A consumer toy brand wants a joystick robot arm kit that a child of ten or older builds at home and then steers by hand. It sells to parents, schools and clubs as a first lesson in machines, so the child should see how a hand movement becomes an arm movement. There is no programming.

The arm stands on a table. It picks up small things such as a table-tennis ball or a paper cup, lifts them, swings round and puts them down. It must work facing forwards and pointing down. When the child lets go of the controls, the arm stays where it is with its load. Children will also hold the arm while it runs, and nothing may break. It is used indoors in dry rooms, on cells from any supermarket. The child has a cross-head screwdriver, and no glue or soldering iron.

The kit is made under contract by a toy manufacturer with its own moulding shop, tool room, printing and assembly lines. Its regular suppliers cover pressed, cast and turned metal, wire goods, rubber, motors, electronics and packaging.

| Need | Target or limit |
|---|---|
| Volume | 50,000 kits a year |
| Payload | 50 g at full reach, without tipping in any direction |
| Reach from the turning axis, gripper facing forwards | at least 280 mm |
| Lift | at least 150 mm |
| Turning | all the way round, no end stop |
| Objects held | 25 to 75 mm across |
| Quarter turn | within 6 s |
| Gripper, open to closed | within 10 s |
| Supply | 3 V, 2.4 W running, 4 h on a set of cells |
| Footprint without the arm | 350 x 185 mm |
| Mass with cells | 1.1 kg |
| Held fast while driven | no damage at any joint |
| Safety | EN 71-1, EN 62115, ASTM F963 |

## Design

The load is small, but it sits far out. I want 280 mm of reach with the arm still bent, so that the child can raise and lower the load there. Two links of 130 mm do this. With the upper arm 29° forward of upright and the forearm 22° below level, the pads stand 13.5 + 63 + 120.5 + 93 = 290 mm from the turning axis. Stretched out, with the upper arm on its front stop, they reach about 330 mm.

I keep the gripper level with two parallelograms, so the load acts on the drives as if it hung at the wrist. I budget 80 g for the upper arm, 45 g for the forearm and 50 g for the gripper. Stretched out, with the elbow taken as locked, the shoulder needs 0.98 N x 0.222 m + 0.44 N x 0.157 m + 0.78 N x 0.046 m = 0.32 N m. The elbow needs about 0.15 N m.

**One motor, and no wire in the arm**

Four motors at the joints would be the obvious layout. But the base must turn without end, so their leads would need slip rings, and a 28 g motor at the wrist would add 0.06 N m at the shoulder. Syringes and hoses have the same trouble at the base, and they leak. I choose one motor in the console and send four motions out by gears. The child can follow them, and no wire enters the arm.

A 260-size motor turns a hexagonal cross shaft through a 40:1 worm, at 150 rpm. On it sit four selectors. Each has a sun gear and a carrier with three planets. Rocking the carrier 9° brings either the forward or the reverse planet into mesh with an output gear; in the middle both run free. All these gears have 14 teeth, so both ways run at one speed. A slot in the carrier stops on the output's steel axle, which sets the depth of mesh whatever the child's hand does. The near stick works the claw fore and aft and the shoulder sideways; the far stick works the elbow and the base.

From the outputs, crown gears and idlers lead to four 88-tooth gears stacked on one post in the drum. The top one turns the turntable. The other three turn nested sleeves, whose pinions of 16, 24 and 32 teeth drive the claw, elbow and shoulder inside the turntable. The base train divides by 2 x 2.5 x 8.8 = 44, so the base turns at 20°/s.

The elbow is driven by a 45 mm crank on the turntable and a 118 mm rod to the forearm's tail, which keeps its gears out of the arm. The claw's motion has to travel the whole arm. It runs along two hexagonal shafts with crown gears at shoulder, elbow and wrist. The crowns face each shaft from opposite sides at one to one, so moving the arm does not open or close the claw.

Two fingers would hold a ball only if it were lined up. Four fingers centre it. A plunger with a 17 mm stroke draws their pivots back while links swing them inwards. The pads stand 92 mm apart when open, and the fingertips close to about 12 mm.

**Holding still, and being held**

Out of mesh, nothing in the selector holds the arm. So a split ring of spring wire drags on a dry hub in each train. I estimate 100 N mm of drag for the shoulder, where 50 g puts 53 with the arm still bent, and 160 for the elbow against 90. Stretched out, the rod's lever on the forearm's tail shrinks to 15 mm, and the elbow's brake must hold about 150 N mm / 15 mm x 45 mm / 3 = 150 N mm. That is close, and both are to be tested. A lug in the elbow's hub keeps it from opening 8° further, where the lever would be 10 mm and the brake would have to hold about 225 N mm.

Each sun is clamped by a 29 N spring between nylon faces. At friction 0.2 it slips at 29 x 0.2 x (5.6 + 2.6) = 48 N mm. This protects the selector, but not the arm: greased gears could bring 48 x 24.9 x 0.67 = 800 N mm to the shoulder's sleeve. That becomes 1.9 N m at the joint, or 146 N on sector teeth of 13 mm pitch radius and 6 mm width. At a tooth factor of 0.35 it gives about 70 MPa, and even acetal yields near 65.

A softer spring at the sun does not solve it. At 15 N mm, a dry train with 27% getting through brings 15 x 24.9 x 0.94 x 0.27 = 95 N mm to a deck gear whose brake drags 100, and the arm stands still. The limit has to sit behind most of the losses. So each arm sleeve carries a second clutch, a wire ring on a 27 mm hub, slipping at about 400 N mm for shoulder and elbow and 170 for the claw. A stalled shoulder then gives about 0.8 N m, and the sector sees about 30 MPa.

In a dry train the shoulder still gets (48 x 24.9 x 0.94 x 0.27 - 100) x 4.09 x 0.72 = 0.6 N m, against the 0.32 it needs.

**Cells as ballast**

AA cells would last under two hours at 0.8 A. Two D cells should last more than four, and they weigh 280 g, which I use. Turned sideways, the arm tips the kit about the line through the near feet, 37 mm from the turning axis. Load, gripper, forearm and upper arm pull with 0.49 N x 0.291 m + 0.49 N x 0.248 m + 0.44 N x 0.134 m + 0.78 N x 0.023 m = 0.34 N m. Cells under the drum would leave only 0.36 N m against that, and a nudge would tip the kit. In a barrel across the console, 203 mm behind the axis, they bring the total to 0.46 N m.

The door comes off in one piece, on two screws that stay in it. The plus contact is sunk so that a reversed cell does not touch it. This matters beyond the motor: the shaft must turn one way only, so that the teeth push the planets out of mesh when a stick is released. Keyed plugs guard the same thing. The circuit is one loop through a resettable fuse and a latching switch.

**Making and building it**

At 50,000 kits, nearly every plastic piece is injection moulded in its final colour. Shells and links are ABS, apart from the plate with the shoulder's sector, mostly with 1.6 mm walls and 0.6° of draft. This plate, the gears and the control rods are acetal, which runs dry on steel and, at these low speeds, on itself. Clutch plates and collars are nylon, and finger pads are TPE. The selector shaft and the arm's two shafts are sawn hexagon bar, so their gears need no keys. The other steel shafts and axles are bought pins, most of them knurled. Springs and rings are wire, and the cell contacts are stamped brass.

The child builds upwards: control rods, motor, selector shaft laid into open saddles, transfer shafts, gear stack, covers, turntable, arm and claw. Bearings are plain bores and saddles. The factory solders the leads, glues on the rubber feet and the lock's pad, sets the door's inserts and springs the clutch rings onto their sleeves. Covers, battery door and claw pins come off again for service.

**Check against the brief**

- Payload: met by estimate with the arm bent, 0.6 N m available for 0.32 at the shoulder and 0.35 for 0.15 at the elbow. Stretched out, the elbow's rod has its short lever, so lifting and holding 50 g there are to be tested.
- Tipping: met by estimate, with 35% in hand sideways.
- Reach: met, about 330 mm. Lift: met, about 225 mm at the wrist, or 175 mm with the gripper pointing down.
- Turning: met, no stop, but the arm must be raised to pass over the joysticks.
- Facing forwards or down: met, set by hand with a screw at the wrist. Facing forwards, the shoulder's front stop and the push rod's lug keep the claw's axis about 54 + 15.5 = 70 mm above the table. A ball lying there must be taken pointing down, and a paper cup near its rim, which is to be tested. Staying put when released: to be tested.
- Objects: 25 to 75 mm lies within the opening, 12 to 92 mm. A 75 mm ball meets the claw's nose before its middle reaches the pads, so that grip is to be tested.
- Quarter turn: 4.4 s. Gripper: 8.2 s with the base at rest. Both are met at 6,000 rpm; under load the motor slows, so this is to be tested. While the base turns the same way as the claw's sleeve, the sleeve makes only 13.3 - 3.4 = 9.9 rpm relative to the turntable, and the gripper takes 11 s: missed. Its train needs a smaller reduction.
- Supply: 3 V met, with two cells of 1.5 V. Running, 3 V x 0.8 A = 2.4 W is just the limit, but the 0.8 A is assumed. It must be measured, and the gears' friction lowered if it is more. A slipping sun asks the motor for more than its running torque, and the current rises. The 4 h are to be tested.
- Footprint: met, 303 x 163 mm. Mass: about 1,000 g estimated, only 9% under the limit, so it has to be worked out piece by piece.
- Held fast: missed at the gears under the deck, in the claw's train up to its rack and at the base's pinion. Met by calculation for the shoulder's sector only, to be tested; links, rod and pins are still to be calculated. Slip torque follows friction. With dry rings at 0.3, greased gears and 5% lost in each mesh, the shoulder gets (600 x 0.94 x 0.95 - 150) x 4.09 x 0.9 = 1,420 N mm. Its sector sees 1,420 / 13 / 6 / 0.35 = 52 MPa. ABS would yield near 40, so its plate is acetal, which yields near 65 and makes the arm about 5 g heavier. But the deck gears' pinions have only ten teeth, with a tooth factor of about 0.2. The shoulder's then sees (600 x 0.94 x 0.95 - 150) / 5 / 4.5 / 0.2 = 86 MPa, and the elbow's (600 x 1.25 x 0.95 - 240) / 5 / 4.5 / 0.2 = 105 MPa. The claw's, with about 50 N mm of drag, sees (255 x 1.88 x 0.95 - 50) / 5 / 4.5 / 0.2 = 90 MPa. The 14-tooth pinion at the sector, with a factor of about 0.25, sees 1,420 / 13 / 6 / 0.25 = 73 MPa. The crown gears' teeth are only 1.8 to 2.4 mm long. At a factor of 0.45 the shoulder's see 77 / 1.76 / 0.45 = 97 MPa, the crank's 95 / 2.4 / 0.45 = 88 MPa, and the claw's 81 / 2 / 0.45 = 90 MPa at the shoulder and still 66 / 2 / 0.45 = 73 MPa at the wrist. The pinion at the claw's rack sees 66 x 12.5 / 7 / 6 / 0.25 = 79 MPa. The arm's hexagon shafts see 77 x 5 / 0.19 / 2³ = 253 MPa in shear, about where drawn 11SMn30 yields. Stronger gears and shafts there, or clutch rings that slip earlier and more evenly, have to be worked out, and then stalled in that state before release. The base has no second clutch. At friction 0.3 its sun slips at 72 N mm, and its ten-tooth pinion sees (72 x 5 x 0.81 - 50) / 4 / 3.5 / 0.8 / 0.2 = 108 MPa, so it needs such a clutch or a stronger pinion.
- Safety standards: missed on trapped fingers, as the arm has no guards, the rest to be tested. Leaded free-cutting steel holds far more lead than the 100 ppm that US law allows in reachable parts of children's products, so the hexagon shafts are 11SMn30, which has none added. This steel, that of the bought pins, and the brass of the cell contacts and the door's inserts are bought with a certificate that they stay below the limit.
- Building with a screwdriver only: to be tested. Some steel pins are pressed in, and I do not yet know which ones a child can manage. The factory must press in the others.

I accept two more weaknesses. Most of the motor's work is lost in friction. An arm motion runs up to 57% faster or slower while the base turns, which I accept for shoulder and elbow, but not for the claw.

A third I do not accept. With 0.8 to 1.4 N m behind it, the shoulder can pinch a child's finger. Without stops the links would meet or the arm would land on the deck, so two fins on the deck stop the upper arm 2° behind upright and at 45° forward, where the arm clears the deck's rim by about 15 mm. Closer to the pivot, at the fins themselves, and where the elbow draws the push rod toward the upper arm, no shoulder stop leaves room, so soft guards must keep fingers out. Their shape has to be worked out: they must follow arm, crank and rod without dragging on them or being drawn into the gears.

Between these stops the arm still reaches 13.5 + 92 + 130 + 93 = 328 mm. The wrist rises from 70 + 92 - 108 = 54 mm, with the forearm 56° below level, to 70 + 130 + 80 = 280 mm, with it 38° above.

The model that follows does not yet have the soft guards, the stronger gears and shafts under the deck and in the claw's train, the faster claw or the base's protection. All hold up its release.

design.py (build123d, millimetres) builds the pieces and their assembly, and ends with product, the parts list, where each made piece names the folder of its shop programs. Its other words: bodies: what moves as one, the first standing still; joins: how the copies of a body hold; joints: a tree, each at 0 in the pose drawn; stops: copies that meet at the end of a range; loops: pins that close a linkage; couples: gears, screws, belts and cables; springs: their two ends; cables: drawn only; order: each copy with the way it comes from, and how far; show: about six seconds of the product at work; window: a spring in windows of both bodies; yearly: how many are made in a year; spec: the ratings, loads, sizes and flows of such a product; drives: what moves each axis; tools: tool points with their payload. Part 1 of 5:

FILE: design.py
"""Joystick robot arm kit: one motor, four planet selectors, a turntable, a parallel-link arm and a four-claw gripper."""
import collections
import functools
import math

from build123d import *


# ---- Moulding, fits and fasteners
WALL = 1.6
DRAFT = 0.6  # degrees
TAPER = math.tan(math.radians(DRAFT))
PLAY, GEAR_PLAY, PIN_PLAY = 0.3, 0.2, 0.15  # running fits, on the diameter: of pivots, of gears, and on steel pins
GAP = 0.2  # between faces that run on each other
GRIP = 0.04  # snug fits that a screw, shoulder, snap or ribs also hold, on the diameter
CRUSH, CRUSH_RIB = 0.2, 0.1  # caps grip on ribs that crush: their interference on the diameter, and the width of their crests
LEAD = 0.4  # lead-in chamfers
HEX = 2  # across the flats of the selector shaft and the arm shafts
DOWEL, DOWEL_HOLE = 2, 1.97  # knurled steel pins and their seats
PILOT, CLEAR, WELL, BOSS = 1.8, 2.5, 5.2, 5.6  # for tapping screws 2.2: pilot, clearance hole, room for the head, boss
STUD, STUD_PILOT, STUD_WELL = 5.4, 2.2, 8.6  # pivot stud for a flanged screw 2.6, its pilot, room for the flange
JOURNAL = 4.6  # necks of pinions and bushes
AXLE, AXLE_HOLE = 2.5, 2.47  # knurled steel axles of the upright gears, and their seats
EYE = 12.6  # link ends
DIAGONALS = (45, 135, 225, 315)  # of claws, pod posts and knob screws

# ---- Gearing: 20 degree stub teeth
ADDENDUM, DEDENDUM, ROOT_ROUND = 0.85, 1.15, 0.2  # in modules
CROWN_FACE = (0.97, 1.13)  # inner and outer end of a crown's teeth, as shares of its pitch radius
FINE, SELECT, MEDIUM, COARSE = 0.5, 0.6, 0.8, 1.0  # modules of worm, selectors, console and arm
PINION_TEETH = 10
WORM_WHEEL_TEETH, WORM_D, WORM_LENGTH = 40, 5, 8
SELECTOR_TEETH = 14  # suns, planets and outputs
REAR_CROWN_TEETH, TRANSFER_TEETH = (22, 22, 22, 28), (18, 18, 18, 25)  # claw, elbow, shoulder, base
CLAW_WHEEL_TEETH, IDLER_TEETH, STACK_TEETH = 22, 28, 88
SLEEVE_TEETH = (16, 24, 32)  # claw, elbow, shoulder
DECK_GEAR_TEETH, DECK_CROWN_TEETH, DECK_SPUR_TEETH, SECTOR_TEETH = 30, 22, 14, 26
CROWN_TEETH, BIG_CROWN_TEETH, BIG_PINION_TEETH, RACK_PINION_TEETH, CRANK_TEETH = 25, 30, 12, 14, 30
SMALL_FACE, ARM_FACE, ARM_NECK = 5.2, 7.7, 4  # tooth lengths of console and arm pinions, and the arm pinions' necks


def polar(radius, angle, centre=(0, 0)):
    return centre[0] + radius * math.cos(math.radians(angle)), centre[1] + radius * math.sin(math.radians(angle))


def heading(a, b):
    return math.degrees(math.atan2(b[1] - a[1], b[0] - a[0]))


def corner(a, b, c):
    """The angle between the sides a and b of a triangle whose third side is c."""
    return math.degrees(math.acos((a * a + b * b - c * c) / (2 * a * b)))


def reach(a, from_a, b, from_b, side):
    """The point at these distances from a and b, left (1) or right (-1) of the line from a to b."""
    return polar(from_a, heading(a, b) + side * corner(from_a, math.dist(a, b), from_b), a)


def centres(module, teeth, other):
    return module * (teeth + other) / 2


def tip_d(module, teeth):
    return module * (teeth + 2 * ADDENDUM)


def crown_d(module, teeth):
    return round(module * teeth * CROWN_FACE[1] + 0.5, 1)


# ---- Drum and turntable
BASE_Z = 1  # underside, on the rubber feet
DRUM_D, DRUM_BORE, DRUM_TOP = 84.6, 79.6, 45.1
STACK_Z, STACK_PITCH, STACK_BORE, STACK_HUB = 16.8, 6.8, 28.4, 33
STACK_LEVELS = [STACK_Z + k * STACK_PITCH for k in range(4)]  # claw, elbow, shoulder, base
KEY_Z, KEY_WIDTH = 3.6, 4  # level of the sleeves' flanges, and of the three keys in the base gear's hub
IDLER_Z, IDLER_FACE, IDLER_STUD = 1.9, 3.7, 3.3  # above its stack gear's underside
KING_POST, KING_SHOULDER, KING_TOP = 9.6, 57.5, 62.2
TUB_Z, TUB_TOP, TUB_D = 44, 60.5, 88.6
DECK_D, DECK_Z = 89.2, 65.5
DECK_GEAR_LEVELS, DECK_GEAR_FACE, DECK_PINION_FACE = (52.6, 49.3, 46), 3, 4.5  # claw, elbow, shoulder
# A split ring of spring wire grips a dry hub in each train, and holds it in neutral; a lug stands in its gap
BRAKE_WIRES = (1, 1.4, 1.2, 1)  # claw, elbow, shoulder, base
BRAKE_ARC, BRAKE_FREE = 320, (12, 16, 18, 12)  # degrees as fitted, and more when free
BRAKE_HUB, BRAKE_SEAT, BRAKE_DEPTH, BRAKE_AT = 12, 16.4, 1.9, 1  # the ring's middle lies BRAKE_AT above the hub's end
# A like ring grips a dry hub on each sleeve. The stack gear's lug pushes it by one end, which eases its grip, and it slips when the joint stalls
SLIP_WIRES, SLIP_FREE = (1.6, 2), 20  # the claw's ring slips at 170 N mm, the elbow's and the shoulder's at 400; degrees more when free
SLIP_HUB, SLIP_BORE, SLIP_SEAT, SLIP_LUG = 27, 22.2, 32.4, 37  # outside and inside of that hub; bore of the stack gear, and degrees of its lug
SLIP_FLOOR, SLIP_AT = 1, 2.5  # the ledge under the sleeve and the ring's middle, above the stack gear's underside
DECK_POST, KEEPER_R = 4.8, 9.2  # axle of a deck gear, and where a finger keeps the gear down
DECK_SCREWS = [(31, -23.5), (-31, -23.5), (32.6, 21), (-12, 36)]
PIN_D, PIN_SPAN, PIN_HEAD = 4.6, 24, 4.8  # the red pivot pins
PIN_NECK, COLLAR_MOUTH, COLLAR_WAY = 3.2, 2.6, 60  # a collar clips on each pin's neck, from this many degrees above the rear
SHOULDER_PIN_X, CRANK_PIN_X = 32, 25

# ---- Arm, in (y, z); angles count from +y toward +z
SHOULDER = (-13.5, 70.5)
LINK = 130  # upper arm, forearm and both levelling links
UPPER_ANGLE, FORE_ANGLE = 119, 202
ELBOW = polar(LINK, UPPER_ANGLE, SHOULDER)
WRIST = polar(LINK, FORE_ANGLE, ELBOW)
TAIL, PUSH_ROD, CRANK, CRANK_PIVOT = 38, 118, 45, (19, 70)
TAIL_END = polar(-TAIL, FORE_ANGLE, ELBOW)
CRANK_END = reach(CRANK_PIVOT, CRANK, TAIL_END, PUSH_ROD, -1)
REAR_OFFSET, TOP_OFFSET = (34, 13), (-5, 29)  # the short sides of the two parallelograms
LEVEL_PIVOT = (SHOULDER[0] + REAR_OFFSET[0], SHOULDER[1] + REAR_OFFSET[1])
UPPER_HALF, FORE_HALF, HUB_D = 8.5, 7.5, 17  # half depths of the links, and their hubs
SPIGOT, STUB, WRIST_AXLE = 10.6, 9, 8.6
SHOULDER_RANGE, ELBOW_RANGE = [-31, 16], [-29, 63]  # 47 and 92 degrees
ELBOW_LUG, ELBOW_STRETCH = (5.4, 7.1, 20), -38  # two stop lugs in the elbow's hub: radii, half their angle, and their stop at full reach
KNEE_LUG, KNEE_RANGE = (3.4, 5.1, 50, 160), (18, 135)  # a lug on the push rod (radii, angles) stops it this far from the crank's line
# Layers of the arm, in x
NEAR_SEAM, UPPER_FAR_SEAM, FORE_FAR_SEAM = 10, -7.5, -9.7
UPPER_SHAFT_X, FORE_SHAFT_X = 12.5, -13.5
BEAM_X, PLATE_X, SECTOR_X = (20.3, 27.3), (21.7, 26.5), (-23.5, -17.5, -12.5)
LEVEL_LINK_X, LEVEL_EYE_X = (-21.2, -15), (-28.2, -21.5)
CRANK_X, CRANK_BACK, ROD_X = (4, 9.7), 18.4, (10, 13.3, 20)
ROD_STUDS, LEVEL_STUD_X, QUADRANT = (17.2, 25), -26.8, 2.4  # ends of the studs; thickness of the wrist's quadrant
# Stations along upper arm and forearm
ARM_SHAFT, PINION_START = 104, 12.1
ROOT_WALL = PINION_START + ARM_FACE + GAP
UPPER_END, FORE_END = LINK - 14.3 - ARM_FACE - GAP, LINK - ROOT_WALL
BARREL_AT, BARREL_LENGTH, BARREL_D = 53, 21, 16.4
NEAR_PLATE_SCREWS = [(28, 4.4), (42, -4.4)]
FORK_SCREWS, SECTOR_SCREWS = [(85, 4.4), (85, -4.4)], [(58, 4.2), (58, -4.2)]
FAR_PEGS, NEAR_PEGS, PEG_D, PEG_LENGTH = (41, 85), (52, 76), 4.8, 3
FAR_SEAT, NEAR_SEAT = FORE_HALF + 0.45, FORE_HALF + 0.2  # of the peg caps

# ---- Deck gears, placed by their sleeves
DECK_CROWN_Z, CROWN_AXLE_X = 62.1, -14.7
DECK_CROWN_Y = SHOULDER[0] + math.sqrt(centres(COARSE, SECTOR_TEETH, DECK_SPUR_TEETH) ** 2 - (SHOULDER[1] - DECK_CROWN_Z) ** 2)
DECK_GEARS = [(side * math.sqrt(centres(MEDIUM, teeth, DECK_GEAR_TEETH) ** 2 - y * y), y)
              for teeth, y, side in zip(SLEEVE_TEETH, (SHOULDER[0], CRANK_PIVOT[0], DECK_CROWN_Y), (1, 1, -1))]
KEEPERS = [polar(KEEPER_R, angle, at) for angle, at in zip((270, 180, 0), DECK_GEARS)]
PINION_R = COARSE * PINION_TEETH / 2
# Pitch planes of the crown gears, in x
SHOULDER_CROWN_X, CRANK_CROWN_X, DECK_CROWN_X = UPPER_SHAFT_X + PINION_R, DECK_GEARS[1][0] + PINION_R, DECK_GEARS[2][0] - PINION_R
BIG_CROWN_X, SMALL_CROWN_X = UPPER_SHAFT_X - COARSE * BIG_PINION_TEETH / 2, FORE_SHAFT_X + PINION_R
WRIST_CROWN_X = FORE_SHAFT_X - PINION_R

# ---- Wrist and claw: ahead of the wrist axis, across, and above it
TOOL_Z, SHELL_SEAMS, SHELL_R, SHELL_FRONT, TUNNEL_REAR = 15.5, (9.9, 13.3), 17.5, 14, -14
WRIST_HUB = tip_d(COARSE, RACK_PINION_TEETH) + 0.5  # of the wrist crown
WRIST_EYE, WRIST_EYE_X, WRIST_EYE_ARMS = 19.8, -17.2, (6.3, 8.2)  # the front housing's bearing on that hub
SHELL_STEP = (6.4, FORE_FAR_SEAM + 0.25)  # where the shells step back from it
WRIST_SCREWS = [(11, 21.5), (-9.5, 10.5)]
RING_SCREW_R, SETTING_SCREW = 12.4, (11.2, 15.8)
RING_SCREWS = [polar(RING_SCREW_R, angle) for angle in (45, 225)]
PLUNGER_HALF, PLUNGER_TOP, RACK_Z, RACK_HALF, NOSE_SQUARE = 4.8, 21, COARSE * RACK_PINION_TEETH / 2, 3, 5
YOKE_AT, YOKE_HALF, PLUNGER_TAIL, PLUNGER_LUG = 55, 3.25, -8, 3
FINGER_HALF, FORK_HALF, PAD_HALF = 2.4, 5, 6
CLAW_PIN, CLAW_PIN_RIBS, CLAW_PIN_HEAD = 1.92, 2.12, (3.4, 1.1)
# In a finger's plane: from the tool axis, and ahead of the wrist axis
FINGER_PIVOT, LINK_PIVOT, RING_PIVOT, PAD_PIVOT = (26, YOKE_AT), (34.5, 43), (20, 21), (49.3, 93)
CLAW_LINK, CLAW_STROKE = math.dist(RING_PIVOT, LINK_PIVOT), 17

# ---- Console
FLOOR_Z, RIM_Z, SKIRT_Z, SEAM_Z, WING_Z = 6.5, 12.5, 24.3, 28, 40
FLOOR_TOP, TROUGH_TOP = FLOOR_Z + WALL, BASE_Z + WALL
CHASSIS_FRONT, TROUGH_FRONT, CONSOLE_END, SPINE_HALF = 50.5, 80, 256, 21.5
COVER_SEAMS = (100, 181.5, 230)
# Stations of the spine: y, half width at the wing, half width at the shoulder, top
SPINE = [(28, 36, 17, 49), (66, 36, 17, 50.5), (86, 21.3, 18, 51.3), (232, 21.3, 18.5, 57.2)]
DRUM_SCREWS = [(x, y) for x in (-10, 10) for y in (58, 72)]
DRUM_PEGS, DRUM_PEG = [(-13.2, 65), (13.2, 65)], 4  # they set the chassis on the drum, in a hole and a slot
FRONT_SCREWS, SPINE_SCREWS = [(-39, 66), (39, 66), (0, 65)], [(-8, 176), (8, 176)]
REAR_SCREWS, TAIL_SCREW = [(-12, 234.5), (12, 234.5)], (0, 243)
FEET = [(-36, -10), (36, -10), (-67, 164), (67, 164)]
SIDE_ROD_PEGS, SIDE_ROD_X, SIDE_ROD_Z, SIDE_PEG = (60, 78), 64.4, 29, 3
SIDE_WINDOW = (54, 14.8, 92, 23)  # in each side wall, under the side rod
CLIP_Y = 38

# Selectors: a pair of carriers on each side; "out" counts along the shaft from the middle of a pair
SELECTOR_X, SELECTOR_Y, SELECTOR_Z, SELECTOR_SHAFT = 39, 99, 28.5, 126.6
PAIRS, OUTS = (1, -1, 1, -1), (1, -1, -1, 1)  # claw, elbow, shoulder, base: side of the console, and way along the shaft
CARRIER_R, CARRIER_WEB, CARRIER_END, CARRIER_HUB = 16, 2.55, 9.2, 9
COLLAR_D, COLLAR_HALF = 6, 4.75
PLANET_BOSS, PLANET_SPAN = 5, (4.7, 9.3)
PLANET_PIN, PLANET_PIN_HEAD = 8, (3.2, 0.6)
SUN_FLANGE, SUN_END, CLUTCH_END = 9.45, 10.85, 12.25
CLUTCH_D, CLUTCH_RELIEF, CLUTCH_SPIGOT = 13, 9.4, 4  # the clutch plate's ring face, and the sun's journal
INNER_RIB, OUTER_RIB = (9.6, 12.4), (20.5, 22.1)
BUSH_START, BUSH_END = OUTER_RIB[0] - 1.2, OUTER_RIB[1] + 0.7
CLIP_GROOVE_AT, CLIP_GROOVE_D, CLIP_GROOVE_WIDTH = SELECTOR_X + BUSH_END, 1.5, 0.45  # DIN 6799, size 1.5
OUTPUT_OFFSET, OUTPUT_AXLE = 12, 22  # one steel axle carries both outputs of a pair
OUTPUT_Y = SELECTOR_Y - OUTPUT_OFFSET
# With 30 N between collar and clutch plate, a dry sun slips at 48 N mm, which saves the motor and the console's gears
CLUTCH_SPRING = dict(wire=0.9, outer=7.4, active_coils=4, free_length=12, fitted_length=round(BUSH_START - CLUTCH_END, 2))
MESH = SELECT * SELECTOR_TEETH  # between any two gears of a selector
REVERSE_ORBIT, SWING = 9.8, 9  # the reverse planet clears the sun; a carrier's swing from neutral into mesh
FORWARD_ANGLE, REVERSE_ANGLE = (corner(orbit, OUTPUT_OFFSET, MESH) + SWING for orbit in (MESH, REVERSE_ORBIT))
PLANET_PINS = [polar(MESH, FORWARD_ANGLE), polar(MESH, -REVERSE_ANGLE - corner(MESH, REVERSE_ORBIT, MESH)), polar(REVERSE_ORBIT, -REVERSE_ANGLE)]
CAP_SCREWS, CAP_FRONT_SCREW, CAP_BRIDGE_Z = [(-13, 19), (13, 19)], (0, -22.6), 5  # from the middle of a pair

# Transfer: each output turns a crown on a shaft to the front, and that an upright crown gear
REAR_CROWN_OUTS, UPRIGHT_YS, TRANSFER_LENGTHS = (10.6, 10.6, 10.6, 17.4), (53, 36.4, 53, 53), (22, 38, 22, 22)  # claw, elbow, shoulder, base
TRANSFERS = [(side * SELECTOR_X + out * at, y) for side, out, at, y in zip(PAIRS, OUTS, REAR_CROWN_OUTS, UPRIGHT_YS)]
TRANSFER_PITCH, TRANSFER_Z = SELECTOR_Z - MEDIUM * PINION_TEETH / 2, 22
BASE_BRAKE_Z, BASE_STUB_Z = 20, 22.6  # the base's tall crown runs on a stub below, and on its axle above
REAR_PITCH_Y = OUTPUT_Y - MESH / 2
SHAFT_END, REAR_BACK, REAR_NECK_END, REAR_NECK = 0.9, 2.1, 5.5, 4  # ahead of a rear crown's pitch plane; diameter of its neck
REAR_RIB_Y, REAR_FORK_Y, MESH_SLIDE = REAR_PITCH_Y - 4.5, REAR_PITCH_Y - REAR_BACK - 0.8, 1.3  # a shaft is laid in this far forward, and slid into mesh
FRONT_PINION_YS = [y + round(CROWN_FACE[0] * MEDIUM * teeth / 2 - 0.4, 1) for y, teeth in zip(UPRIGHT_YS, TRANSFER_TEETH)]
FRONT_RIBS = [(x, y + SMALL_FACE + 1.4) for (x, _), y in zip(TRANSFERS, FRONT_PINION_YS)]
IDLER_R, IDLER_SPAN = centres(MEDIUM, STACK_TEETH, IDLER_TEETH), MEDIUM * IDLER_TEETH
IDLERS = [polar(IDLER_R, 16), *(reach((0, 0), IDLER_R, at, centres(MEDIUM, PINION_TEETH, IDLER_TEETH), side) for at, side in zip(TRANSFERS[1:], (1, 1, -1)))]
SIDE_GEAR, SIDE_GEAR_Z = reach(IDLERS[0], IDLER_SPAN, TRANSFERS[0], centres(MEDIUM, CLAW_WHEEL_TEETH, IDLER_TEETH), -1), (16.6, 21.8)
SADDLE_TOP, PIN_SADDLE_TOP = SELECTOR_Z + JOURNAL / 2 + GAP, SELECTOR_Z + DOWEL / 2 + 0.05
AXLE_FOOT, AXLE_LENGTHS, AXLE_SOCKET = 12, (26, 26, 26, 33), 2  # the upright axles end in sockets of the front cover

# Joysticks, for the near side
POD, POD_R, POD_SKIRT, POD_TOP, POST_R, POST_Z, POST_D = (52, 152.5), 29.5, 31, 41, 30, (17, 35), 5.2
POD_POSTS = [polar(POST_R, angle) for angle in DIAGONALS]
STICK_Z, STICK_PIN, TRUNNION, YOKE_D, YOKE_FINGER = 29.5, 3, 4, 17.4, 7
GRIP_Z, GRIP_D, STEM_D, STEM_SEAT = (16.3, 62), 14.6, 8, 8  # above the pivot
GATE = (9, 6.75)  # half widths of the bezel's opening, which takes the hand's force at the end of a stick's travel
HOOK_Z, HOOK_R = 39.3, 12.7  # where the pod's two hooks catch the bezel
ROD_Z, ROD_HALF, FINGER_R = 9.5, 1.25, SELECTOR_Z - 9.5
ROD_TRAVEL, ROD_SLOT = FINGER_R * math.sin(math.radians(SWING)), 3.4  # the slots are longer, so that the stick presses the carrier to its stop
ROD_FRONT, ROD_PEG = 84.2, 2.5
ROD_PEGS = {"outer": ((43.7, 90.4), (45.3, 128.5)), "inner": ((34.3, 90.4), (39, 141))}  # each rod slides on two pegs
RAIL_X, RAIL_Y, RAIL_Z = (60.2, 66), (114, 160), (18.5, 21)  # the push slider's raised bar, under the pod
SPRING_X = {kind: pegs[0][0] for kind, pegs in ROD_PEGS.items()}
SPRING_Y, SPRING_WINDOW = 113, 12
CENTRING_SPRING = dict(wire=0.5, outer=4.4, active_coils=9, free_length=15, fitted_length=round(SPRING_WINDOW - ROD_TRAVEL, 2))  # 3 to 6 N
GUIDE_Z, GUIDE_SCREWS = (10.95, 12.55), [(25.5, 110), (52, 125.6)]
BELL_Z, BELL_IN, BELL_OUT, BELL_PIN_Z = 18.5, 12, 13, 8.5
BELL = (POD[0], POD[1] - YOKE_FINGER - BELL_IN)

# Motor and supply
MOTOR_D, MOTOR_FLATS, MOTOR_LENGTH, MOTOR_Y = 23.8, 18.3, 27, 110  # 260 size can, keyed by its flats
MOTOR_Z = SELECTOR_Z - (FINE * WORM_WHEEL_TEETH + WORM_D) / 2
CLAMP_SCREWS = [(-16, 123.5), (16, 123.5)]
BARREL_Y, BARREL_Z, TUBE_D, TUBE_LENGTH, SLEEVE_AT, KNOB_END = 203, SEAM_Z, 39.4, 66, 55, 81.5
KNOB_WELL, PLUG_D, SLEEVE_CATCH = KNOB_END - 6, 11, 60
CELL_D, CELL_LENGTH = 34.2, 61.5  # IEC LR20, largest size
SCREW_R, LOBE, LOBE_SOCKET, DUCT = 22.4, 6.4, 4.6, 3.6
TUBE_SCREWS = [polar(SCREW_R, angle) for angle in (90, 270)]  # an ear, and a boss for the other tube's ear
DOOR_SCREWS, KNOB_SCREWS = ([polar(SCREW_R, angle) for angle in DIAGONALS[k::2]] for k in (0, 1))
INSERT_D, INSERT_LENGTH, INSERT_AT = 3, 3, TUBE_LENGTH - 2  # M2, heat-set
CONTACT_SIZE, CONTACT_THICKNESS, CONTACT_CORNER, CONTACT_OFFSET = (30, 7), 0.4, 1, 6.5
CONTACT_AT, CONTACT_WELL = TUBE_LENGTH + WALL - CONTACT_THICKNESS, 11.4  # sunk 1.2, so that only an LR20's plus nub (9.5 x 1.5) reaches it
CELL_SPRING = dict(wire=0.9, outer=11, active_coils=3, free_length=19, fitted_length=round(2 * (CONTACT_AT - CELL_LENGTH), 1))  # 7 to 16 N
TERMINAL_R, TERMINAL_SPRING = 20, dict(wire=0.4, outer=3, active_coils=5, free_length=6.8, fitted_length=5.5)  # from a lead to its plate
TERMINAL_AT = CONTACT_AT - TERMINAL_SPRING["fitted_length"]
SOCKETS, SOCKET_HALF, SOCKET_Z = [(-10.6, 245), (10.6, 245)], (3.7, 2.9), 17  # battery and motor, under the rear cap
SOCKET_HEIGHT, SOCKET_DEPTH, PLUG_TOP, POLE_PITCH = 8, 5, 11, 2.5
BUTTON_Y, BUTTON_Z, BUTTON_TRAVEL, LOCK_TRAVEL = 221.5, 53.3, 2, 4
LOCK_X, LOCK_HEIGHT, LOCK_PEG, LOCK_PEG_X = (-28.7, -9.1), 3.4, 2.2, -13
LOCK_PAD, LOCK_PAD_AT = (3, 2), (-12, 4.75, 1.7)  # a rubber pad drags on the lock's side with about 5 N
CRADLE_Z, CRADLE_SCREWS = 48, [(-10, 213.5), (10.5, 221.5)]


# ---- Sketches
def disc(d, *places):
    with BuildSketch() as sketch:
        with Locations(*(places or [(0, 0)])):
            Circle(d / 2)
    return sketch.sketch


def rect(x0, y0, x1, y1, radius=0):
    (x0, x1), (y0, y1) = sorted((x0, x1)), sorted((y0, y1))
    return outline((x0, y0, radius), (x1, y0, radius), (x1, y1, radius), (x0, y1, radius))


def outline(*points):
    """A polygon; a third number rounds that corner."""
    area = sum(a[0] * b[1] - b[0] * a[1] for a, b in zip(points, [*points[1:], points[0]]))
    with BuildSketch() as sketch:
        Polygon(*[point[:2] for point in (points if area > 0 else points[::-1])], align=None)
        for radius in {point[2] for point in points if len(point) > 2 and point[2]}:
            spots = [point[:2] for point in points if point[2:] == (radius,)]
            fillet([v for v in sketch.vertices() if any(math.dist((v.X, v.Y), spot) < 1e-4 for spot in spots)], radius)
    return sketch.sketch


def left_right(*points):
    """An outline from its right half."""
    return outline(*points, *[(-x, *rest) for x, *rest in reversed(points) if x])


def top_bottom(*points):
    """An outline from its upper half."""
    return outline(*points, *[(x, -y, *rest) for x, y, *rest in reversed(points) if y])


def slot(a, b, d, end_d=None):
    """Round ends about a and b, joined by tangents."""
    r0, r1, way = d / 2, (end_d or d) / 2, heading(a, b)
    side = math.degrees(math.acos((r0 - r1) / math.dist(a, b)))
    with BuildSketch() as sketch:
        with BuildLine():
            ThreePointArc(polar(r0, way + side, a), polar(-r0, way, a), polar(r0, way - side, a))
            Line(polar(r0, way - side, a), polar(r1, way - side, b))
            ThreePointArc(polar(r1, way - side, b), polar(r1, way, b), polar(r1, way + side, b))
            Line(polar(r1, way + side, b), polar(r0, way + side, a))
        make_face()
    return sketch.sketch


def saddle(d, at, way=1):
    """A half-round seat with drafted sides, open upward (1) or downward (-1)."""
    return slot(at, (at[0], at[1] + way * 40), d, d + 1.2)


def arc(r0, r1, start, end):
    with BuildSketch() as sketch:
        with BuildLine():
            for radius in (r0, r1):
                ThreePointArc(polar(radius, start), polar(radius, (start + end) / 2), polar(radius, end))
            for angle in (start, end):
                Line(polar(r0, angle), polar(r1, angle))
        make_face()
    return sketch.sketch


def hexagon(across):
    return outline(*[polar(across / math.sqrt(3), 60 * k) for k in range(6)])


def around(sketch, count, start=0):
    return Sketch() + [Rot(0, 0, start + 360 * k / count) * sketch for k in range(count)]


def crush_ribs(crest, way, count):
    """Pointed ribs with their crests at this radius and their feet outside (1) or inside (-1) of it."""
    return around(top_bottom((crest, CRUSH_RIB / 2), (crest + way * 0.4, CRUSH_RIB / 2 + 0.4)), count, 180 / count)


def thinning(module):
    """Half the backlash of a pair."""
    return min(0.15 * module, 0.125)


def involute(angle):
    return math.tan(angle) - angle


@functools.cache
def spur(module, teeth):
    """Involute teeth with round roots, the first on +X."""
    pitch, pressure = module * teeth / 2, math.radians(20)
    base, tip, root = pitch * math.cos(pressure), pitch + ADDENDUM * module, pitch - DEDENDUM * module
    foot = root + ROOT_ROUND * module
    start = base if base > foot + 0.1 * module else foot
    half = lambda r: math.degrees((math.pi * module / 2 - thinning(module)) / (2 * pitch) + involute(pressure) - involute(math.acos(min(base / r, 1))))
    step, edges = 360 / teeth, []
    for k in range(teeth):
        for side in (-1, 1):
            flank = [polar(r, k * step + side * half(r)) for r in (start, (start + tip) / 2, tip)]
            edges.append(Edge.make_three_point_arc(*flank))
            if start > foot:
                edges.append(Edge.make_line(polar(foot, k * step + side * half(foot)), flank[0]))
        edges.append(Edge.make_line(polar(tip, k * step - half(tip)), polar(tip, k * step + half(tip))))
        edges.append(Edge.make_three_point_arc(polar(foot, k * step + half(foot)), polar(root, (k + 0.5) * step), polar(foot, (k + 1) * step - half(foot))))
    return Sketch([Face(Wire(edges))])


# ---- Features: each works on the piece that is being built, whose mould opens along z
def prism(sketch, z0, z1, taper=DRAFT):
    """The sketch at z0, drawn out to z1 and narrowing on the way."""
    way = 1 if z1 > z0 else -1
    solids = extrude(Pos(0, 0, z0) * sketch, abs(z1 - z0), dir=(0, 0, way), mode=Mode.PRIVATE).solids()
    if taper:
        sides = lambda solid: [face for face in solid.faces() if abs(face.normal_at().Z) < 0.5]
        solids = [solid.draft(sides(solid), Plane((0, 0, z0), z_dir=(0, 0, way)), taper) for solid in solids]
    return Part(solids)


def pad(sketch, z0, z1, taper=DRAFT):
    add(prism(sketch, z0, z1, taper))


def pocket(sketch, z0, z1, taper=DRAFT):
    cut(prism(sketch, z0, z1, taper))


def plate(sketch, z0, z1):
    """Teeth and walls to 3 mm, which need no draft."""
    pad(sketch, z0, z1, 0)


def hole(sketch, z0, z1):
    pocket(sketch, z0, z1, 0)


def taper_of(length):
    """Short seats need no draft."""
    return 0 if length <= 3 else TAPER


def peg(d, z0, z1, *places, straight=False):
    """Round posts from z0, with a lead-in at their end z1."""
    taper = 0 if straight else taper_of(abs(z1 - z0))
    lead, end = math.copysign(LEAD, z1 - z0), d / 2 - abs(z1 - z0) * taper
    post = turned((0, z0), (d / 2, z0), (end + LEAD * taper, z1 - lead), (end - LEAD, z1), (0, z1))
    add([Pos(at) * post for at in places or [(0, 0)]])


def bore(d, z0, z1, *places, straight=False):
    """Round holes to z1, with a lead-in at their mouth z0."""
    taper = 0 if straight else taper_of(abs(z1 - z0))
    lead, end = math.copysign(LEAD, z1 - z0), d / 2 - abs(z1 - z0) * taper
    core = turned((0, z0), (d / 2 + LEAD, z0), (d / 2 - LEAD * taper, z0 + lead), (end, z1), (0, z1))
    cut(*[Pos(at) * core for at in places or [(0, 0)]])


def stud(at, z0, z1, depth=7):
    """A pivot stud with the pilot for its flanged screw."""
    peg(STUD, z0, z1, at)
    bore(STUD_PILOT, z1, z1 + math.copysign(depth, z0 - z1), at)


def stud_eye(at, inner, outer, depth):
    """The hole for a stud that comes in at the inner face, and the well for its screw."""
    bore(STUD + PLAY, inner, outer, at)
    pocket(disc(STUD_WELL + 0.2, at), outer, outer + math.copysign(depth, inner - outer))


def barrel(sketch, half, middle=0):
    """Drafted both ways from a parting in the middle."""
    return prism(sketch, middle, middle + half) + prism(sketch, middle, middle - half)


def ribs(rectangles, z0, z1):
    """Ribs that have the given outlines at their free edge z1."""
    grow = abs(z1 - z0) * TAPER
    sketches = [rect(min(x0, x1) - grow, min(y0, y1) - grow, max(x0, x1) + grow, max(y0, y1) + grow) for x0, y0, x1, y1 in rectangles]
    return prism(Sketch() + sketches, z0, z1)


def cut(*solids):
    add(list(solids), mode=Mode.SUBTRACT)


def along_x(sketch, x0, x1, taper=0):
    """A sketch in (y, z), drawn out along x."""
    return Plane.YZ * prism(sketch, x0, x1, taper)


def along_y(sketch, y0=-60, y1=60, taper=0):
    """A sketch in (x, z), drawn out along y."""
    return Plane.XZ * prism(sketch, -y0, -y1, taper)


def turned(*points):
    """A profile in (radius, z), revolved about z."""
    return revolve(Plane.XZ * outline(*points), Axis.Z, mode=Mode.PRIVATE)


def narrowed(d, length):
    """What the draft leaves of a diameter after this length."""
    return d - 2 * length * TAPER


def crown_teeth(module, teeth, pitch_z, facing, pinion=PINION_TEETH, which=None):
    """Face teeth for a spur pinion, the first on +X, pointing up (1) or down (-1); they thin and lean more toward the rim."""
    sections, radius, pressure = [], module * pinion / 2, math.radians(20)
    for share in CROWN_FACE:
        lean = math.acos(math.cos(pressure) / share)
        thick = share * (math.pi * module - 2 * radius * (math.pi / 2 / pinion + involute(pressure) - involute(lean))) - thinning(module)
        half = lambda h: thick / 2 - (h + radius * (share - 1)) * math.tan(lean)
        root, tip = -(DEDENDUM + 0.05) * module, ADDENDUM * module
        corners = [(-half(root), root), (half(root), root), (half(tip), tip), (-half(tip), tip)]
        sections.append(Wire.make_polygon([(share * module * teeth / 2, y, pitch_z + facing * h) for y, h in corners]))
    tooth = Solid.make_loft(sections, ruled=True)
    return [Rot(0, 0, 360 * k / teeth) * tooth for k in which or range(teeth)]


def crown_root(module, pitch_z, facing):
    return pitch_z - facing * DEDENDUM * module


def brake_seat(at, level, angle, foot):
    """A pedestal under a braked hub that ends at this level, with a ledge for its ring and the lug in the ring's gap."""
    inner, outer, half = BRAKE_HUB / 2 + GAP, BRAKE_SEAT / 2 - 0.3, (360 - BRAKE_ARC) / 2 - 0.8
    pad(disc(BRAKE_SEAT, at), foot, level - 0.1)
    plate(disc(2 * outer, at) - disc(2 * inner, at), level - 0.1, level + GAP)
    plate(Pos(at) * arc(inner, outer, angle - half, angle + half), level + GAP, level + BRAKE_DEPTH - GAP)


# ---- Drum and console body, built where they stand
def both_sides(points):
    return [(side * x, y) for side in (1, -1) for x, y in points]


def at_pods(points):
    return both_sides([(POD[0] + x, POD[1] + y) for x, y in points])


def idler_z(k):
    return STACK_LEVELS[k] + IDLER_Z


def make_drum():
    seat = lambda k: idler_z(k) - 0.1
    with BuildPart() as drum:
        pad(disc(DRUM_D), BASE_Z, DRUM_TOP)
        pad(rect(-16, 38, 16, TROUGH_FRONT - 2, 4), BASE_Z, FLOOR_Z)  # tongue under the chassis
        pocket(disc(DRUM_BORE), DRUM_TOP, BASE_Z + WALL)
        pocket(rect(-14.4, 52, 14.4, TROUGH_FRONT - 3.6, 2.4), FLOOR_Z, BASE_Z + WALL)
        pad(disc(BOSS + 4, *DRUM_SCREWS) + disc(DRUM_PEG + 1, *DRUM_PEGS), BASE_Z, FLOOR_Z)
        peg(DRUM_PEG, FLOOR_Z, FLOOR_TOP + 1, *DRUM_PEGS)
        pocket(disc(2, *DRUM_PEGS), BASE_Z, FLOOR_Z)
        bore(PILOT, FLOOR_Z, BASE_Z, *DRUM_SCREWS)
        hole(disc(WELL + 0.8, FRONT_SCREWS[2]), BASE_Z, BASE_Z + WALL)
        window = left_right((12.5, 16, 5), (19.5, DRUM_TOP + 3))
        cut(along_y(window, -30, -45))
        bevel = turned((DRUM_D / 2 - 1.6, 10), (DRUM_D / 2 + 2, 10), (DRUM_D / 2 + 2, 50), (DRUM_D / 2 - 2, 50))
        cut(along_y(left_right((14.2, 13.8, 7), (21.7, DRUM_TOP + 3)), -30, -45) & bevel)
        for k, at in enumerate(IDLERS):  # the idlers reach in through the wall
            pocket(Rot(0, 0, heading((0, 0), at)) * rect(33, -13.4, 50, 13.4), DRUM_TOP, seat(k) - 0.8)
        # The outside idler stands on a bracket, the others on posts under the front cover
        gusset = along_y(outline((39, 0), (DRUM_D / 2 + 0.8, 0), (DRUM_D / 2 + 1, 10), (IDLER_R + 4, 15.5), (IDLER_R + 4, 20), (39, 20)))
        add(Rot(0, 0, heading((0, 0), IDLERS[0])) * (prism(rect(DRUM_BORE / 2 + 0.5, -3.2, IDLER_R, 3.2) + disc(6.4, (IDLER_R, 0)), seat(0), BASE_Z) & gusset))
        for k, at in enumerate(IDLERS):
            if k:
                pad(slot(polar(DRUM_BORE / 2 + 3.1, heading((0, 0), at)), at, 6 + 0.4 * k), BASE_Z, seat(k))
                pocket(disc(3.2 + 0.4 * k, at), BASE_Z, seat(k) - 5.2)
            stud(at, seat(k), idler_z(k) + IDLER_STUD)
        pad(disc(STACK_HUB + 0.6), BASE_Z + WALL, STACK_Z - 0.1)  # seat of the lowest gear
        pocket(disc(STACK_HUB - 3), STACK_Z, BASE_Z + WALL)
        pad(around(rect(15.8, -0.6, DRUM_BORE / 2 + 0.5, 0.6), 6), BASE_Z + WALL, 7)
        pad(disc(KING_POST), BASE_Z + WALL, KING_SHOULDER)
        stud((0, 0), KING_SHOULDER, KING_TOP)
        pocket(disc(KING_POST - 2 * WALL), BASE_Z, KING_TOP - 9)
    return drum.part


def side_window_pin(side):
    """Side core for the window under a side rod."""
    return along_x(rect(*SIDE_WINDOW, 2), side * 58.6, side * 110)


def barrel_room(way):
    """The seat of the battery tubes and their wire duct, in (y, z), open upward (1) or downward (-1)."""
    end = BARREL_Y + TUBE_D / 2 + DUCT + GAP
    duct = outline((BARREL_Y, BARREL_Z - way * 4.1), (end, BARREL_Z - way * 4.1), (end + 0.2, BARREL_Z + way * 12), (BARREL_Y, BARREL_Z + way * 12))
    return saddle(narrowed(TUBE_D, SPINE_HALF - 2) + 0.15, (BARREL_Y, BARREL_Z), way) + duct


def console_plan(inset=0):
    return left_right((SPINE_HALF - inset, TROUGH_FRONT + inset), (SPINE_HALF - inset, 243, 6), (15 - inset / 2, CONSOLE_END - inset, 4))

def make_chassis():
    edge, pairs = SELECTOR_X + OUTER_RIB[1] + GAP, [side * SELECTOR_X for side in (1, -1)]
    wing = lambda i: left_right((edge - i, CHASSIS_FRONT + i), (edge - i, 132))
    bevel = lambda i: along_y(left_right((52 - i / 3, FLOOR_Z + i), (edge + 0.5 - i / 3, RIM_Z + i), (edge + 0.5, 20)), 40, 140)
    dish = lambda i: turned((0, FLOOR_Z + i), (POD_R - 5 - i / 2, FLOOR_Z + i), (POD_R + 0.5 - i, RIM_Z - 2.5 + i / 2), (POD_R + 0.55 - i, RIM_Z + i), (0, RIM_Z + i))
    dishes = lambda i: [Pos(at) * dish(i) for at in at_pods([(0, 0)])]
    rod_pegs = both_sides([at for pegs in ROD_PEGS.values() for at in pegs])
    cap_screws = [(x + dx, SELECTOR_Y + dy) for x in pairs for dx, dy in CAP_SCREWS]
    cap_front_screws = [(x, SELECTOR_Y + CAP_FRONT_SCREW[1]) for x in pairs]
    cross = lambda rib, y0, y1: [(x + out * rib[0], y0, x + out * rib[1], y1) for x in pairs for out in (1, -1)]
    with BuildPart() as chassis:
        # Tray: wings, a dish under each joystick, and a trough down the middle
        add([prism(wing(0), RIM_Z, FLOOR_Z) & bevel(0), *dishes(0)])
        plate(left_right((40, 122), (40, 179), (SPINE_HALF - 1, 181)) + slot(TRANSFERS[1], (TRANSFERS[1][0], 56), 9.4), FLOOR_Z, FLOOR_TOP)
        cut(prism(wing(2), RIM_Z + 1, FLOOR_TOP) & bevel(WALL), *dishes(WALL))
        hole(rect(-40, 122, 40, 182), FLOOR_TOP, RIM_Z + 1)
        pad(console_plan(), FLOOR_Z, BASE_Z)
        pad(console_plan() & rect(-30, 116, 30, 260), FLOOR_Z, SEAM_Z)
        pocket(console_plan(WALL + 0.2), SEAM_Z, TROUGH_TOP)
        # Side walls, with the band that runs forward under the wing cover
        for side in (1, -1):
            pad(rect(side * (edge - 2), CHASSIS_FRONT, side * edge, 109.5), RIM_Z, SADDLE_TOP)
            pad(rect(side * (edge - 2), 109, side * edge, RAIL_Y[0] + 8), RIM_Z, RAIL_Z[0] - GAP)  # rest of the push slider's bar
            band = [(edge - 0.2, CHASSIS_FRONT + 1), (edge - 1.6, CHASSIS_FRONT + 1), (edge - 1.6, 46), (edge - 0.6, 44), (edge - 0.6, 33.6), (53.8, 25), (55, 24),
                    (edge + 1, 33), (edge + 1, 45)]
            pad(outline(*[(side * x, y) for x, y in band]), SKIRT_Z - 0.5, 27.4)
            add(along_y(outline(*[(side * x, z) for x, z in ((edge, 25), (edge + 1.9, 25), (edge + 1.9, 25.4), (edge + 0.9, 27.3), (edge, 27.3))]), CLIP_Y - 1.5,
                        CLIP_Y + 1.5))
        # Saddles of the selector shaft, the outputs and the transfer shafts
        add(ribs(cross(INNER_RIB, OUTPUT_Y - 2.8, OUTPUT_Y + 5), FLOOR_TOP, PIN_SADDLE_TOP))
        add(ribs([r for r in cross(OUTER_RIB, SELECTOR_Y - 5, SELECTOR_Y + 5) if abs(r[0]) < SELECTOR_X], TROUGH_TOP, SADDLE_TOP))
        add(ribs([(x - 3.5, y - 1.1, x + 3.5, y + 1.1) for x, y in FRONT_RIBS], FLOOR_TOP - 0.5, PIN_SADDLE_TOP))
        add(ribs([(x - 4.2, REAR_RIB_Y - WALL / 2, x + 4.2, REAR_RIB_Y + WALL / 2) for x, _ in TRANSFERS], FLOOR_TOP - 0.5, SADDLE_TOP))
        add(ribs([(x, REAR_RIB_Y - 0.6, end - math.copysign(4, x), REAR_RIB_Y + 0.6) for x, (end, _) in zip(pairs, TRANSFERS)], FLOOR_TOP - 0.5, SADDLE_TOP - 0.5))
        cut(along_x(saddle(JOURNAL + GEAR_PLAY, (SELECTOR_Y, SELECTOR_Z)), -70, 70))
        cut(*[along_x(saddle(DOWEL + 0.05, (OUTPUT_Y, SELECTOR_Z)), x - OUTPUT_AXLE / 2 - 0.15, x + OUTPUT_AXLE / 2 + 0.15) for x in pairs])
        cut(*[along_y(saddle(DOWEL + PIN_PLAY, (x, SELECTOR_Z)), y - 2, y + 2) for x, y in FRONT_RIBS])
        cut(*[along_y(saddle(REAR_NECK + GEAR_PLAY, (x, SELECTOR_Z)), REAR_RIB_Y - 2, REAR_RIB_Y + 2) for x, _ in TRANSFERS])
        # Seats of the upright axles, the base's in its brake pedestal
        brake_seat(TRANSFERS[3], BASE_BRAKE_Z, 0, FLOOR_Z)
        pocket(disc(BRAKE_SEAT - 2 * WALL, TRANSFERS[3]), FLOOR_Z, BASE_BRAKE_Z - 0.1 - WALL)
        pad(disc(6, TRANSFERS[3]), BASE_BRAKE_Z - 1, AXLE_FOOT - WALL)
        plate(disc(JOURNAL, TRANSFERS[3]), BASE_BRAKE_Z - 0.1, BASE_STUB_Z)
        bore(AXLE_HOLE, BASE_STUB_Z, AXLE_FOOT, TRANSFERS[3], straight=True)
        for k, at in enumerate(TRANSFERS[:3]):
            top = transfer_span(k)[0] - 0.1
            pad(disc(6, at), FLOOR_Z, top)
            pocket(disc(3, at), FLOOR_Z, AXLE_FOOT - WALL)
            bore(AXLE_HOLE, top, AXLE_FOOT, at, straight=True)
        # Guides of the control rods
        peg(ROD_PEG, FLOOR_TOP, GUIDE_Z[0] - 0.1, *rod_pegs, straight=True)
        for x in (side * x for x in SPRING_X.values() for side in (1, -1)):
            hole(rect(x - 1.8, SPRING_Y - SPRING_WINDOW / 2, x + 1.8, SPRING_Y + SPRING_WINDOW / 2), FLOOR_Z, FLOOR_TOP)
        hole(Sketch() + [rect(x - 2.9, SELECTOR_Y - 5.9, x + 2.9, SELECTOR_Y + 5.9) for x in pairs], FLOOR_Z, FLOOR_TOP)
        plate(disc(BOSS, *both_sides(GUIDE_SCREWS)), FLOOR_Z - 1, GUIDE_Z[0])
        bore(PILOT, GUIDE_Z[0], FLOOR_Z - 2, *both_sides(GUIDE_SCREWS))
        pad(disc(7.4, *both_sides([BELL])), FLOOR_TOP - 0.5, BELL_Z - ROD_HALF - 0.1)
        for at in both_sides([BELL]):
            stud(at, BELL_Z - ROD_HALF - 0.1, BELL_Z + ROD_HALF + GAP)
        pocket(disc(4.2, *both_sides([BELL])), FLOOR_Z, BELL_Z - 7.2)
        # Motor cradle
        add(ribs([(-20.5, y, 20.5, y + WALL) for y in (MOTOR_Y + 3, MOTOR_Y + MOTOR_LENGTH - 5)], TROUGH_TOP, MOTOR_Z))
        cut(along_y(saddle(MOTOR_D, (0, MOTOR_Z)) & left_right((MOTOR_FLATS / 2, 0), (MOTOR_FLATS / 2 + 0.25, 20)), MOTOR_Y, MOTOR_Y + MOTOR_LENGTH))
        add(ribs([(-8, y, 8, y + WALL) for y in (MOTOR_Y - 1.85, MOTOR_Y + MOTOR_LENGTH + 0.25)], TROUGH_TOP, MOTOR_Z - 4))
        # Seat of the battery tubes
        add(ribs([(side * 1.85, BARREL_Y - 19, side * 3.45, BARREL_Y - 7) for side in (1, -1)], TROUGH_TOP, BARREL_Z - 11))
        cut(along_x(barrel_room(1), -25, 25), along_x(saddle(TUBE_D + GAP, (BARREL_Y, BARREL_Z)), -5, 5))
        # Holders of the two sockets, open in front for their leads
        for x, y in SOCKETS:
            wide, deep = SOCKET_HALF
            add(ribs([(x - wide - 1.2, y - deep - 1.2, x + wide + 1.2, y + deep + 1.2)], TROUGH_TOP, SOCKET_Z + 3))
            hole(Pos(x, y) * rect(GRIP / 2 - wide, GRIP / 2 - deep, wide - GRIP / 2, deep - GRIP / 2), SOCKET_Z, SOCKET_Z + 3)
            pocket(Pos(x, y) * rect(-2.8, -4.6, 2.8, 2), SOCKET_Z + 3, TROUGH_TOP)
        add(ribs([(side * 17.5, y - 2.4, side * 20.5, y + 2.4) for side, (_, y) in zip((-1, 1), CLAMP_SCREWS)], TROUGH_TOP, MOTOR_Z))
        # Bosses for screws from above, and hollow towers for screws from below
        for places, z0, z1 in ((CLAMP_SCREWS, TROUGH_TOP, MOTOR_Z), (SPINE_SCREWS + REAR_SCREWS, TROUGH_TOP, SEAM_Z), (cap_screws, FLOOR_TOP - 0.5, SELECTOR_Z),
                               (cap_front_screws, FLOOR_TOP - 0.5, SELECTOR_Z + CAP_BRIDGE_Z)):
            pad(disc(BOSS + 0.4, *places), z0, z1)
            bore(PILOT, z1, z1 - 7, *places)
            pocket(disc(3, *places), BASE_Z if z0 == TROUGH_TOP else FLOOR_Z, z1 - 8.5)
        for places, z0, z1 in ((FRONT_SCREWS, FLOOR_Z, SEAM_Z), ([TAIL_SCREW], BASE_Z, SEAM_Z)):
            pad(disc(8.8, *places), z0, z1)
            pocket(disc(WELL + 0.4, *places), z0, z1 - WALL)
            hole(disc(CLEAR, *places), z1, z1 - WALL)
        x, y = DRUM_PEGS[1]
        hole(disc(CLEAR, *DRUM_SCREWS) + disc(DRUM_PEG + PIN_PLAY, DRUM_PEGS[0]) + slot((x - 0.2, y), (x + 0.2, y), DRUM_PEG + PIN_PLAY), FLOOR_Z, FLOOR_TOP)
        pad(disc(POST_D + 2.3, *at_pods(POD_POSTS[::3])), RIM_Z - 2.5, POST_Z[0] + 1)
        pad(disc(POST_D + 2.3, *at_pods(POD_POSTS[1:3])), FLOOR_TOP - 0.5, POST_Z[0] + 1)
        hole(disc(POST_D + 0.15, *at_pods(POD_POSTS)), POST_Z[0] + 1, POST_Z[0])
        bore(PILOT, POST_Z[0], FLOOR_Z, *at_pods(POD_POSTS))
        pad(disc(10, *FEET[2:]), FLOOR_Z, BASE_Z)
        pocket(disc(6.8, *FEET[2:]), FLOOR_TOP, BASE_Z + WALL)
        for side in (1, -1):
            notches = [rect(side * 58.6, y - SIDE_PEG / 2 - 0.12, side * 63, y + SIDE_PEG / 2 + 0.12) for y in SIDE_ROD_PEGS]
            pocket(Sketch() + notches, SADDLE_TOP, SIDE_ROD_Z - SIDE_PEG / 2 - 0.05)
            cut(side_window_pin(side))
    return chassis.part


@functools.cache
def spine(inset=0.0):
    """The skin of the three spine covers, or with an inset the room under it."""
    def section(y, base, shoulder, top):
        foot = SEAM_Z - inset
        points = ((base + 0.2 - inset, foot), (base - inset, WING_Z - inset * 0.6), (shoulder - 0.6 - inset * 0.8, top - inset, 4.6 - inset))
        return (Plane.XZ.offset(-y) * left_right(*points)).face()
    return loft([section(*station) for station in SPINE], ruled=True, mode=Mode.PRIVATE)


def between(y0, y1):
    """The length of the spine that one cover takes; its seams have draft."""
    return prism(rect(-80, y0, 80, y1), 23, 60)


def selector_arches():
    arch = saddle(2 * CARRIER_R + 1.2, (SELECTOR_Y, SELECTOR_Z), -1)
    return [along_x(arch, side * 13.6, side * 30) for side in (1, -1)]


def clip_pins(side):
    """Side cores for the windows of the wing clips."""
    return along_x(rect(CLIP_Y - 1.8, 24.8, CLIP_Y + 1.8, 27.5), side * 62.4, side * 110)


def make_front_cover():
    rear = OUTPUT_Y + 0.3
    plan = left_right((40, 6), (62.4, 33, 4), (62.6, 45), (66.5, 83, 2), (63, rear))
    room = left_right((38, 6.2), (60.8, 33.6, 3), (61, 45), (64.9, 83), (65, rear + 5))
    bevel = prism(left_right((38, 3), (62.6, 32.6), (62.8, 45), (66.7, 83), (66.7, 100)), WING_Z - 2, WING_Z, 50)
    wing = prism(plan, SKIRT_Z, WING_Z) & (bevel + prism(rect(-70, 0, 70, 100), WING_Z - 2, 20))
    skin = wing + (spine() & between(20, COVER_SEAMS[0])) + prism(disc(DRUM_D + 3.8) & rect(-50, -3.5, 50, 50), SKIRT_Z, DRUM_TOP - GAP)
    with BuildPart() as cover:
        add(skin)
        cut(prism(room, 23, WING_Z - WALL), spine(WALL))
        pocket(disc(DRUM_D + 0.6), 23, DRUM_TOP)
        pocket(disc(TUB_D + 1.2), 60, DRUM_TOP - GAP - 0.1)
        # The skirt steps up over the chassis band and the side rods
        cut(along_x(outline((23.4, 20), (23.6, 27.5), (44, 27.5), (44.4, 34.2, 3), (100, 34.2), (100, 20)), 45, 70))
        cut(along_x(outline((23.4, 20), (23.6, 27.5), (44, 27.5), (44.4, 34.2, 3), (100, 34.2), (100, 20)), -45, -70))
        cut(*selector_arches())
        for side in (1, -1):
            pocket(rect(side * (SELECTOR_X - 20), rear - 1, side * (SELECTOR_X + 20), rear + 2), 30, 42)
            pocket(rect(side * (SELECTOR_X - 10), rear - 1.7, side * (SELECTOR_X + 10), rear + 2), 30, 42)
            pad(rect(side * 62.55, CLIP_Y - 3.8, side * 64.1, CLIP_Y + 3.8), 23, 31)
            plate(rect(side * 61.5, CLIP_Y - 3.6, side * 63, CLIP_Y + 3.6), 28, 30.9)
            cut(clip_pins(side))
            pad(rect(side * 65, 73, side * 68.4, 81, 1), 34.2, WING_Z - 2.6)  # tab over the side rod
            hole(disc(1.6, *[(side * x, y) for x, y in ((40, 25), (58.5, 49), (60, 81))]), WING_Z, WING_Z - 0.4)  # dimples
            for line in (((44, 22), (50, 34), (44, 52), (44, 80)), ((54, 36), (52, 62), (56, 70), (52, 80))):  # panel lines
                hole(outline(*[(side * x, y) for x, y in line], *[(side * (x + 0.8), y) for x, y in line[::-1]]), WING_Z, WING_Z - 0.3)
        # Caps of the transfer shafts, forks behind their crowns, sockets of the upright axles, screw bosses and the stud of the side gear
        inside = prism(room, 23, WING_Z - 1) + spine(0.8)
        add(ribs([(x - 3, y - 0.6, x + 3, y + 0.6) for x, y in FRONT_RIBS], 50, PIN_SADDLE_TOP + 0.05) & inside)
        add(ribs([(x - 3.6, REAR_FORK_Y - 0.5, x + 3.6, REAR_FORK_Y + 0.5) for x, _ in TRANSFERS], 50, SELECTOR_Z - 2) & inside)
        for (x, y), length in zip(TRANSFERS, AXLE_LENGTHS):
            top = AXLE_FOOT + length
            cut(along_y(saddle(REAR_NECK + GEAR_PLAY, (x, SELECTOR_Z), -1), REAR_FORK_Y - 1, REAR_FORK_Y + 1))
            add(prism(disc(5, (x, y)), 50, top - AXLE_SOCKET) & inside)
            bore(AXLE + 0.1, top - AXLE_SOCKET, top + GAP, (x, y))
        pad(disc(BOSS, *FRONT_SCREWS[:2]), WING_Z - 1, SEAM_Z)
        pad(disc(BOSS + 0.3, FRONT_SCREWS[2]), 49.6, SEAM_Z)
        bore(PILOT, SEAM_Z, SEAM_Z + 10, *FRONT_SCREWS[:2])
        bore(PILOT, SEAM_Z, 47, FRONT_SCREWS[2])
        pad(disc(7, SIDE_GEAR), WING_Z - 1, SIDE_GEAR_Z[1] + GAP)
        stud(SIDE_GEAR, SIDE_GEAR_Z[1] + GAP, SIDE_GEAR_Z[0] - GAP, 21)
    return cover.part


def make_spine_cover():
    with BuildPart() as cover:
        add(spine() & between(COVER_SEAMS[0] - 0.4, COVER_SEAMS[1]))
        cut(spine(WALL), *selector_arches())
        add(prism(disc(WELL + 3.6, *SPINE_SCREWS), 58, SEAM_Z) & spine(0.8))
        pocket(disc(WELL + 0.6, *SPINE_SCREWS), 58, SEAM_Z + WALL)
        hole(disc(CLEAR, *SPINE_SCREWS), SEAM_Z, SEAM_Z + WALL)
    return cover.part


def lock_pin():
    """Side core for the safety lock's way out."""
    return along_x(rect(BUTTON_Y - 3.2, CRADLE_Z + WALL - 0.1, BUTTON_Y + 3.2, BUTTON_Z), -14.5, -60, -DRAFT)


def make_rear_cover():
    end = COVER_SEAMS[2]
    with BuildPart() as cover:
        add(spine() & between(COVER_SEAMS[1] - 0.08, end))
        cut(spine(WALL) & between(170, end - WALL), along_x(barrel_room(-1), -25, 25))
        plate(Sketch() + [slot((x, end - 1), (x, y), 7) & rect(-20, end - 1, 20, 250) for x, y in REAR_SCREWS], SEAM_Z, SEAM_Z + WALL)
        hole(disc(CLEAR, *REAR_SCREWS), SEAM_Z, SEAM_Z + WALL)
        hole(rect(-5.3, BUTTON_Y - 4.8, 5.3, BUTTON_Y + 4.8, 1.3), BUTTON_Z, 60)
        add(prism(disc(BOSS, *CRADLE_SCREWS), 58, CRADLE_Z + WALL) & spine(0.8))
        bore(PILOT, CRADLE_Z, CRADLE_Z + 7.2, *CRADLE_SCREWS)
        # Two ribs hold the safety lock down, a tongue goes under the spine cover, and an arch passes the leads
        add(ribs([(-14.2, BUTTON_Y + side * 1.7, -7.2, BUTTON_Y + side * 2.8) for side in (1, -1)], 58, CRADLE_Z + WALL + LOCK_HEIGHT + 0.15) & spine(0.8))
        add(ribs([(-3, COVER_SEAMS[1] + 0.4, 3, COVER_SEAMS[1] + 3)], 58, 51.7) & spine(0.8))
        plate(rect(-2.9, COVER_SEAMS[1] - 4, 2.9, COVER_SEAMS[1] + 1), 51.7, 51.7 + WALL)
        cut(along_y(saddle(11, (0, SEAM_Z + 3), -1), end - 3, end + 1), lock_pin())
    return cover.part


def make_rear_cap():
    start = COVER_SEAMS[2] - 0.3
    flank = lambda i: along_y(left_right((23, SEAM_Z - 2), (21.3 - i, WING_Z), (17.9 - i * 0.8, 57.2 - i, 4.6 - i)), 220, 260)
    slope = lambda i: along_x(outline((220, 20), (220, 57.2 - i), (232.6 - i / 2, 57.2 - i), (239 - i * 0.7, 45 - i * 0.7), (249 - i * 0.7, 38.5 - i * 0.7),
            (CONSOLE_END + 0.5 - i, SEAM_Z), (CONSOLE_END + 1 - i, 20)), -30, 30)
    hood = lambda i: prism(console_plan(i), SEAM_Z, 60) & flank(i) & slope(i)
    with BuildPart() as cap:
        add(hood(0.2) & prism(rect(-30, start, 30, 270), 58, 20, -DRAFT) - between(170, COVER_SEAMS[2] + 0.1))
        cut(hood(0.2 + WALL))
        add(prism(disc(BOSS + 0.3, TAIL_SCREW), 55, SEAM_Z) & hood(1))
        bore(PILOT, SEAM_Z, SEAM_Z + 11, TAIL_SCREW)
    return cap.part


def flute_pins(side):
    """Side core for the fields between the radial ribs on a selector cap's end."""
    return [along_x(arc(5.4, 9.4, angle - 11, angle + 11), side * 24.6, side * 60) for angle in range(-30, 240, 30)]
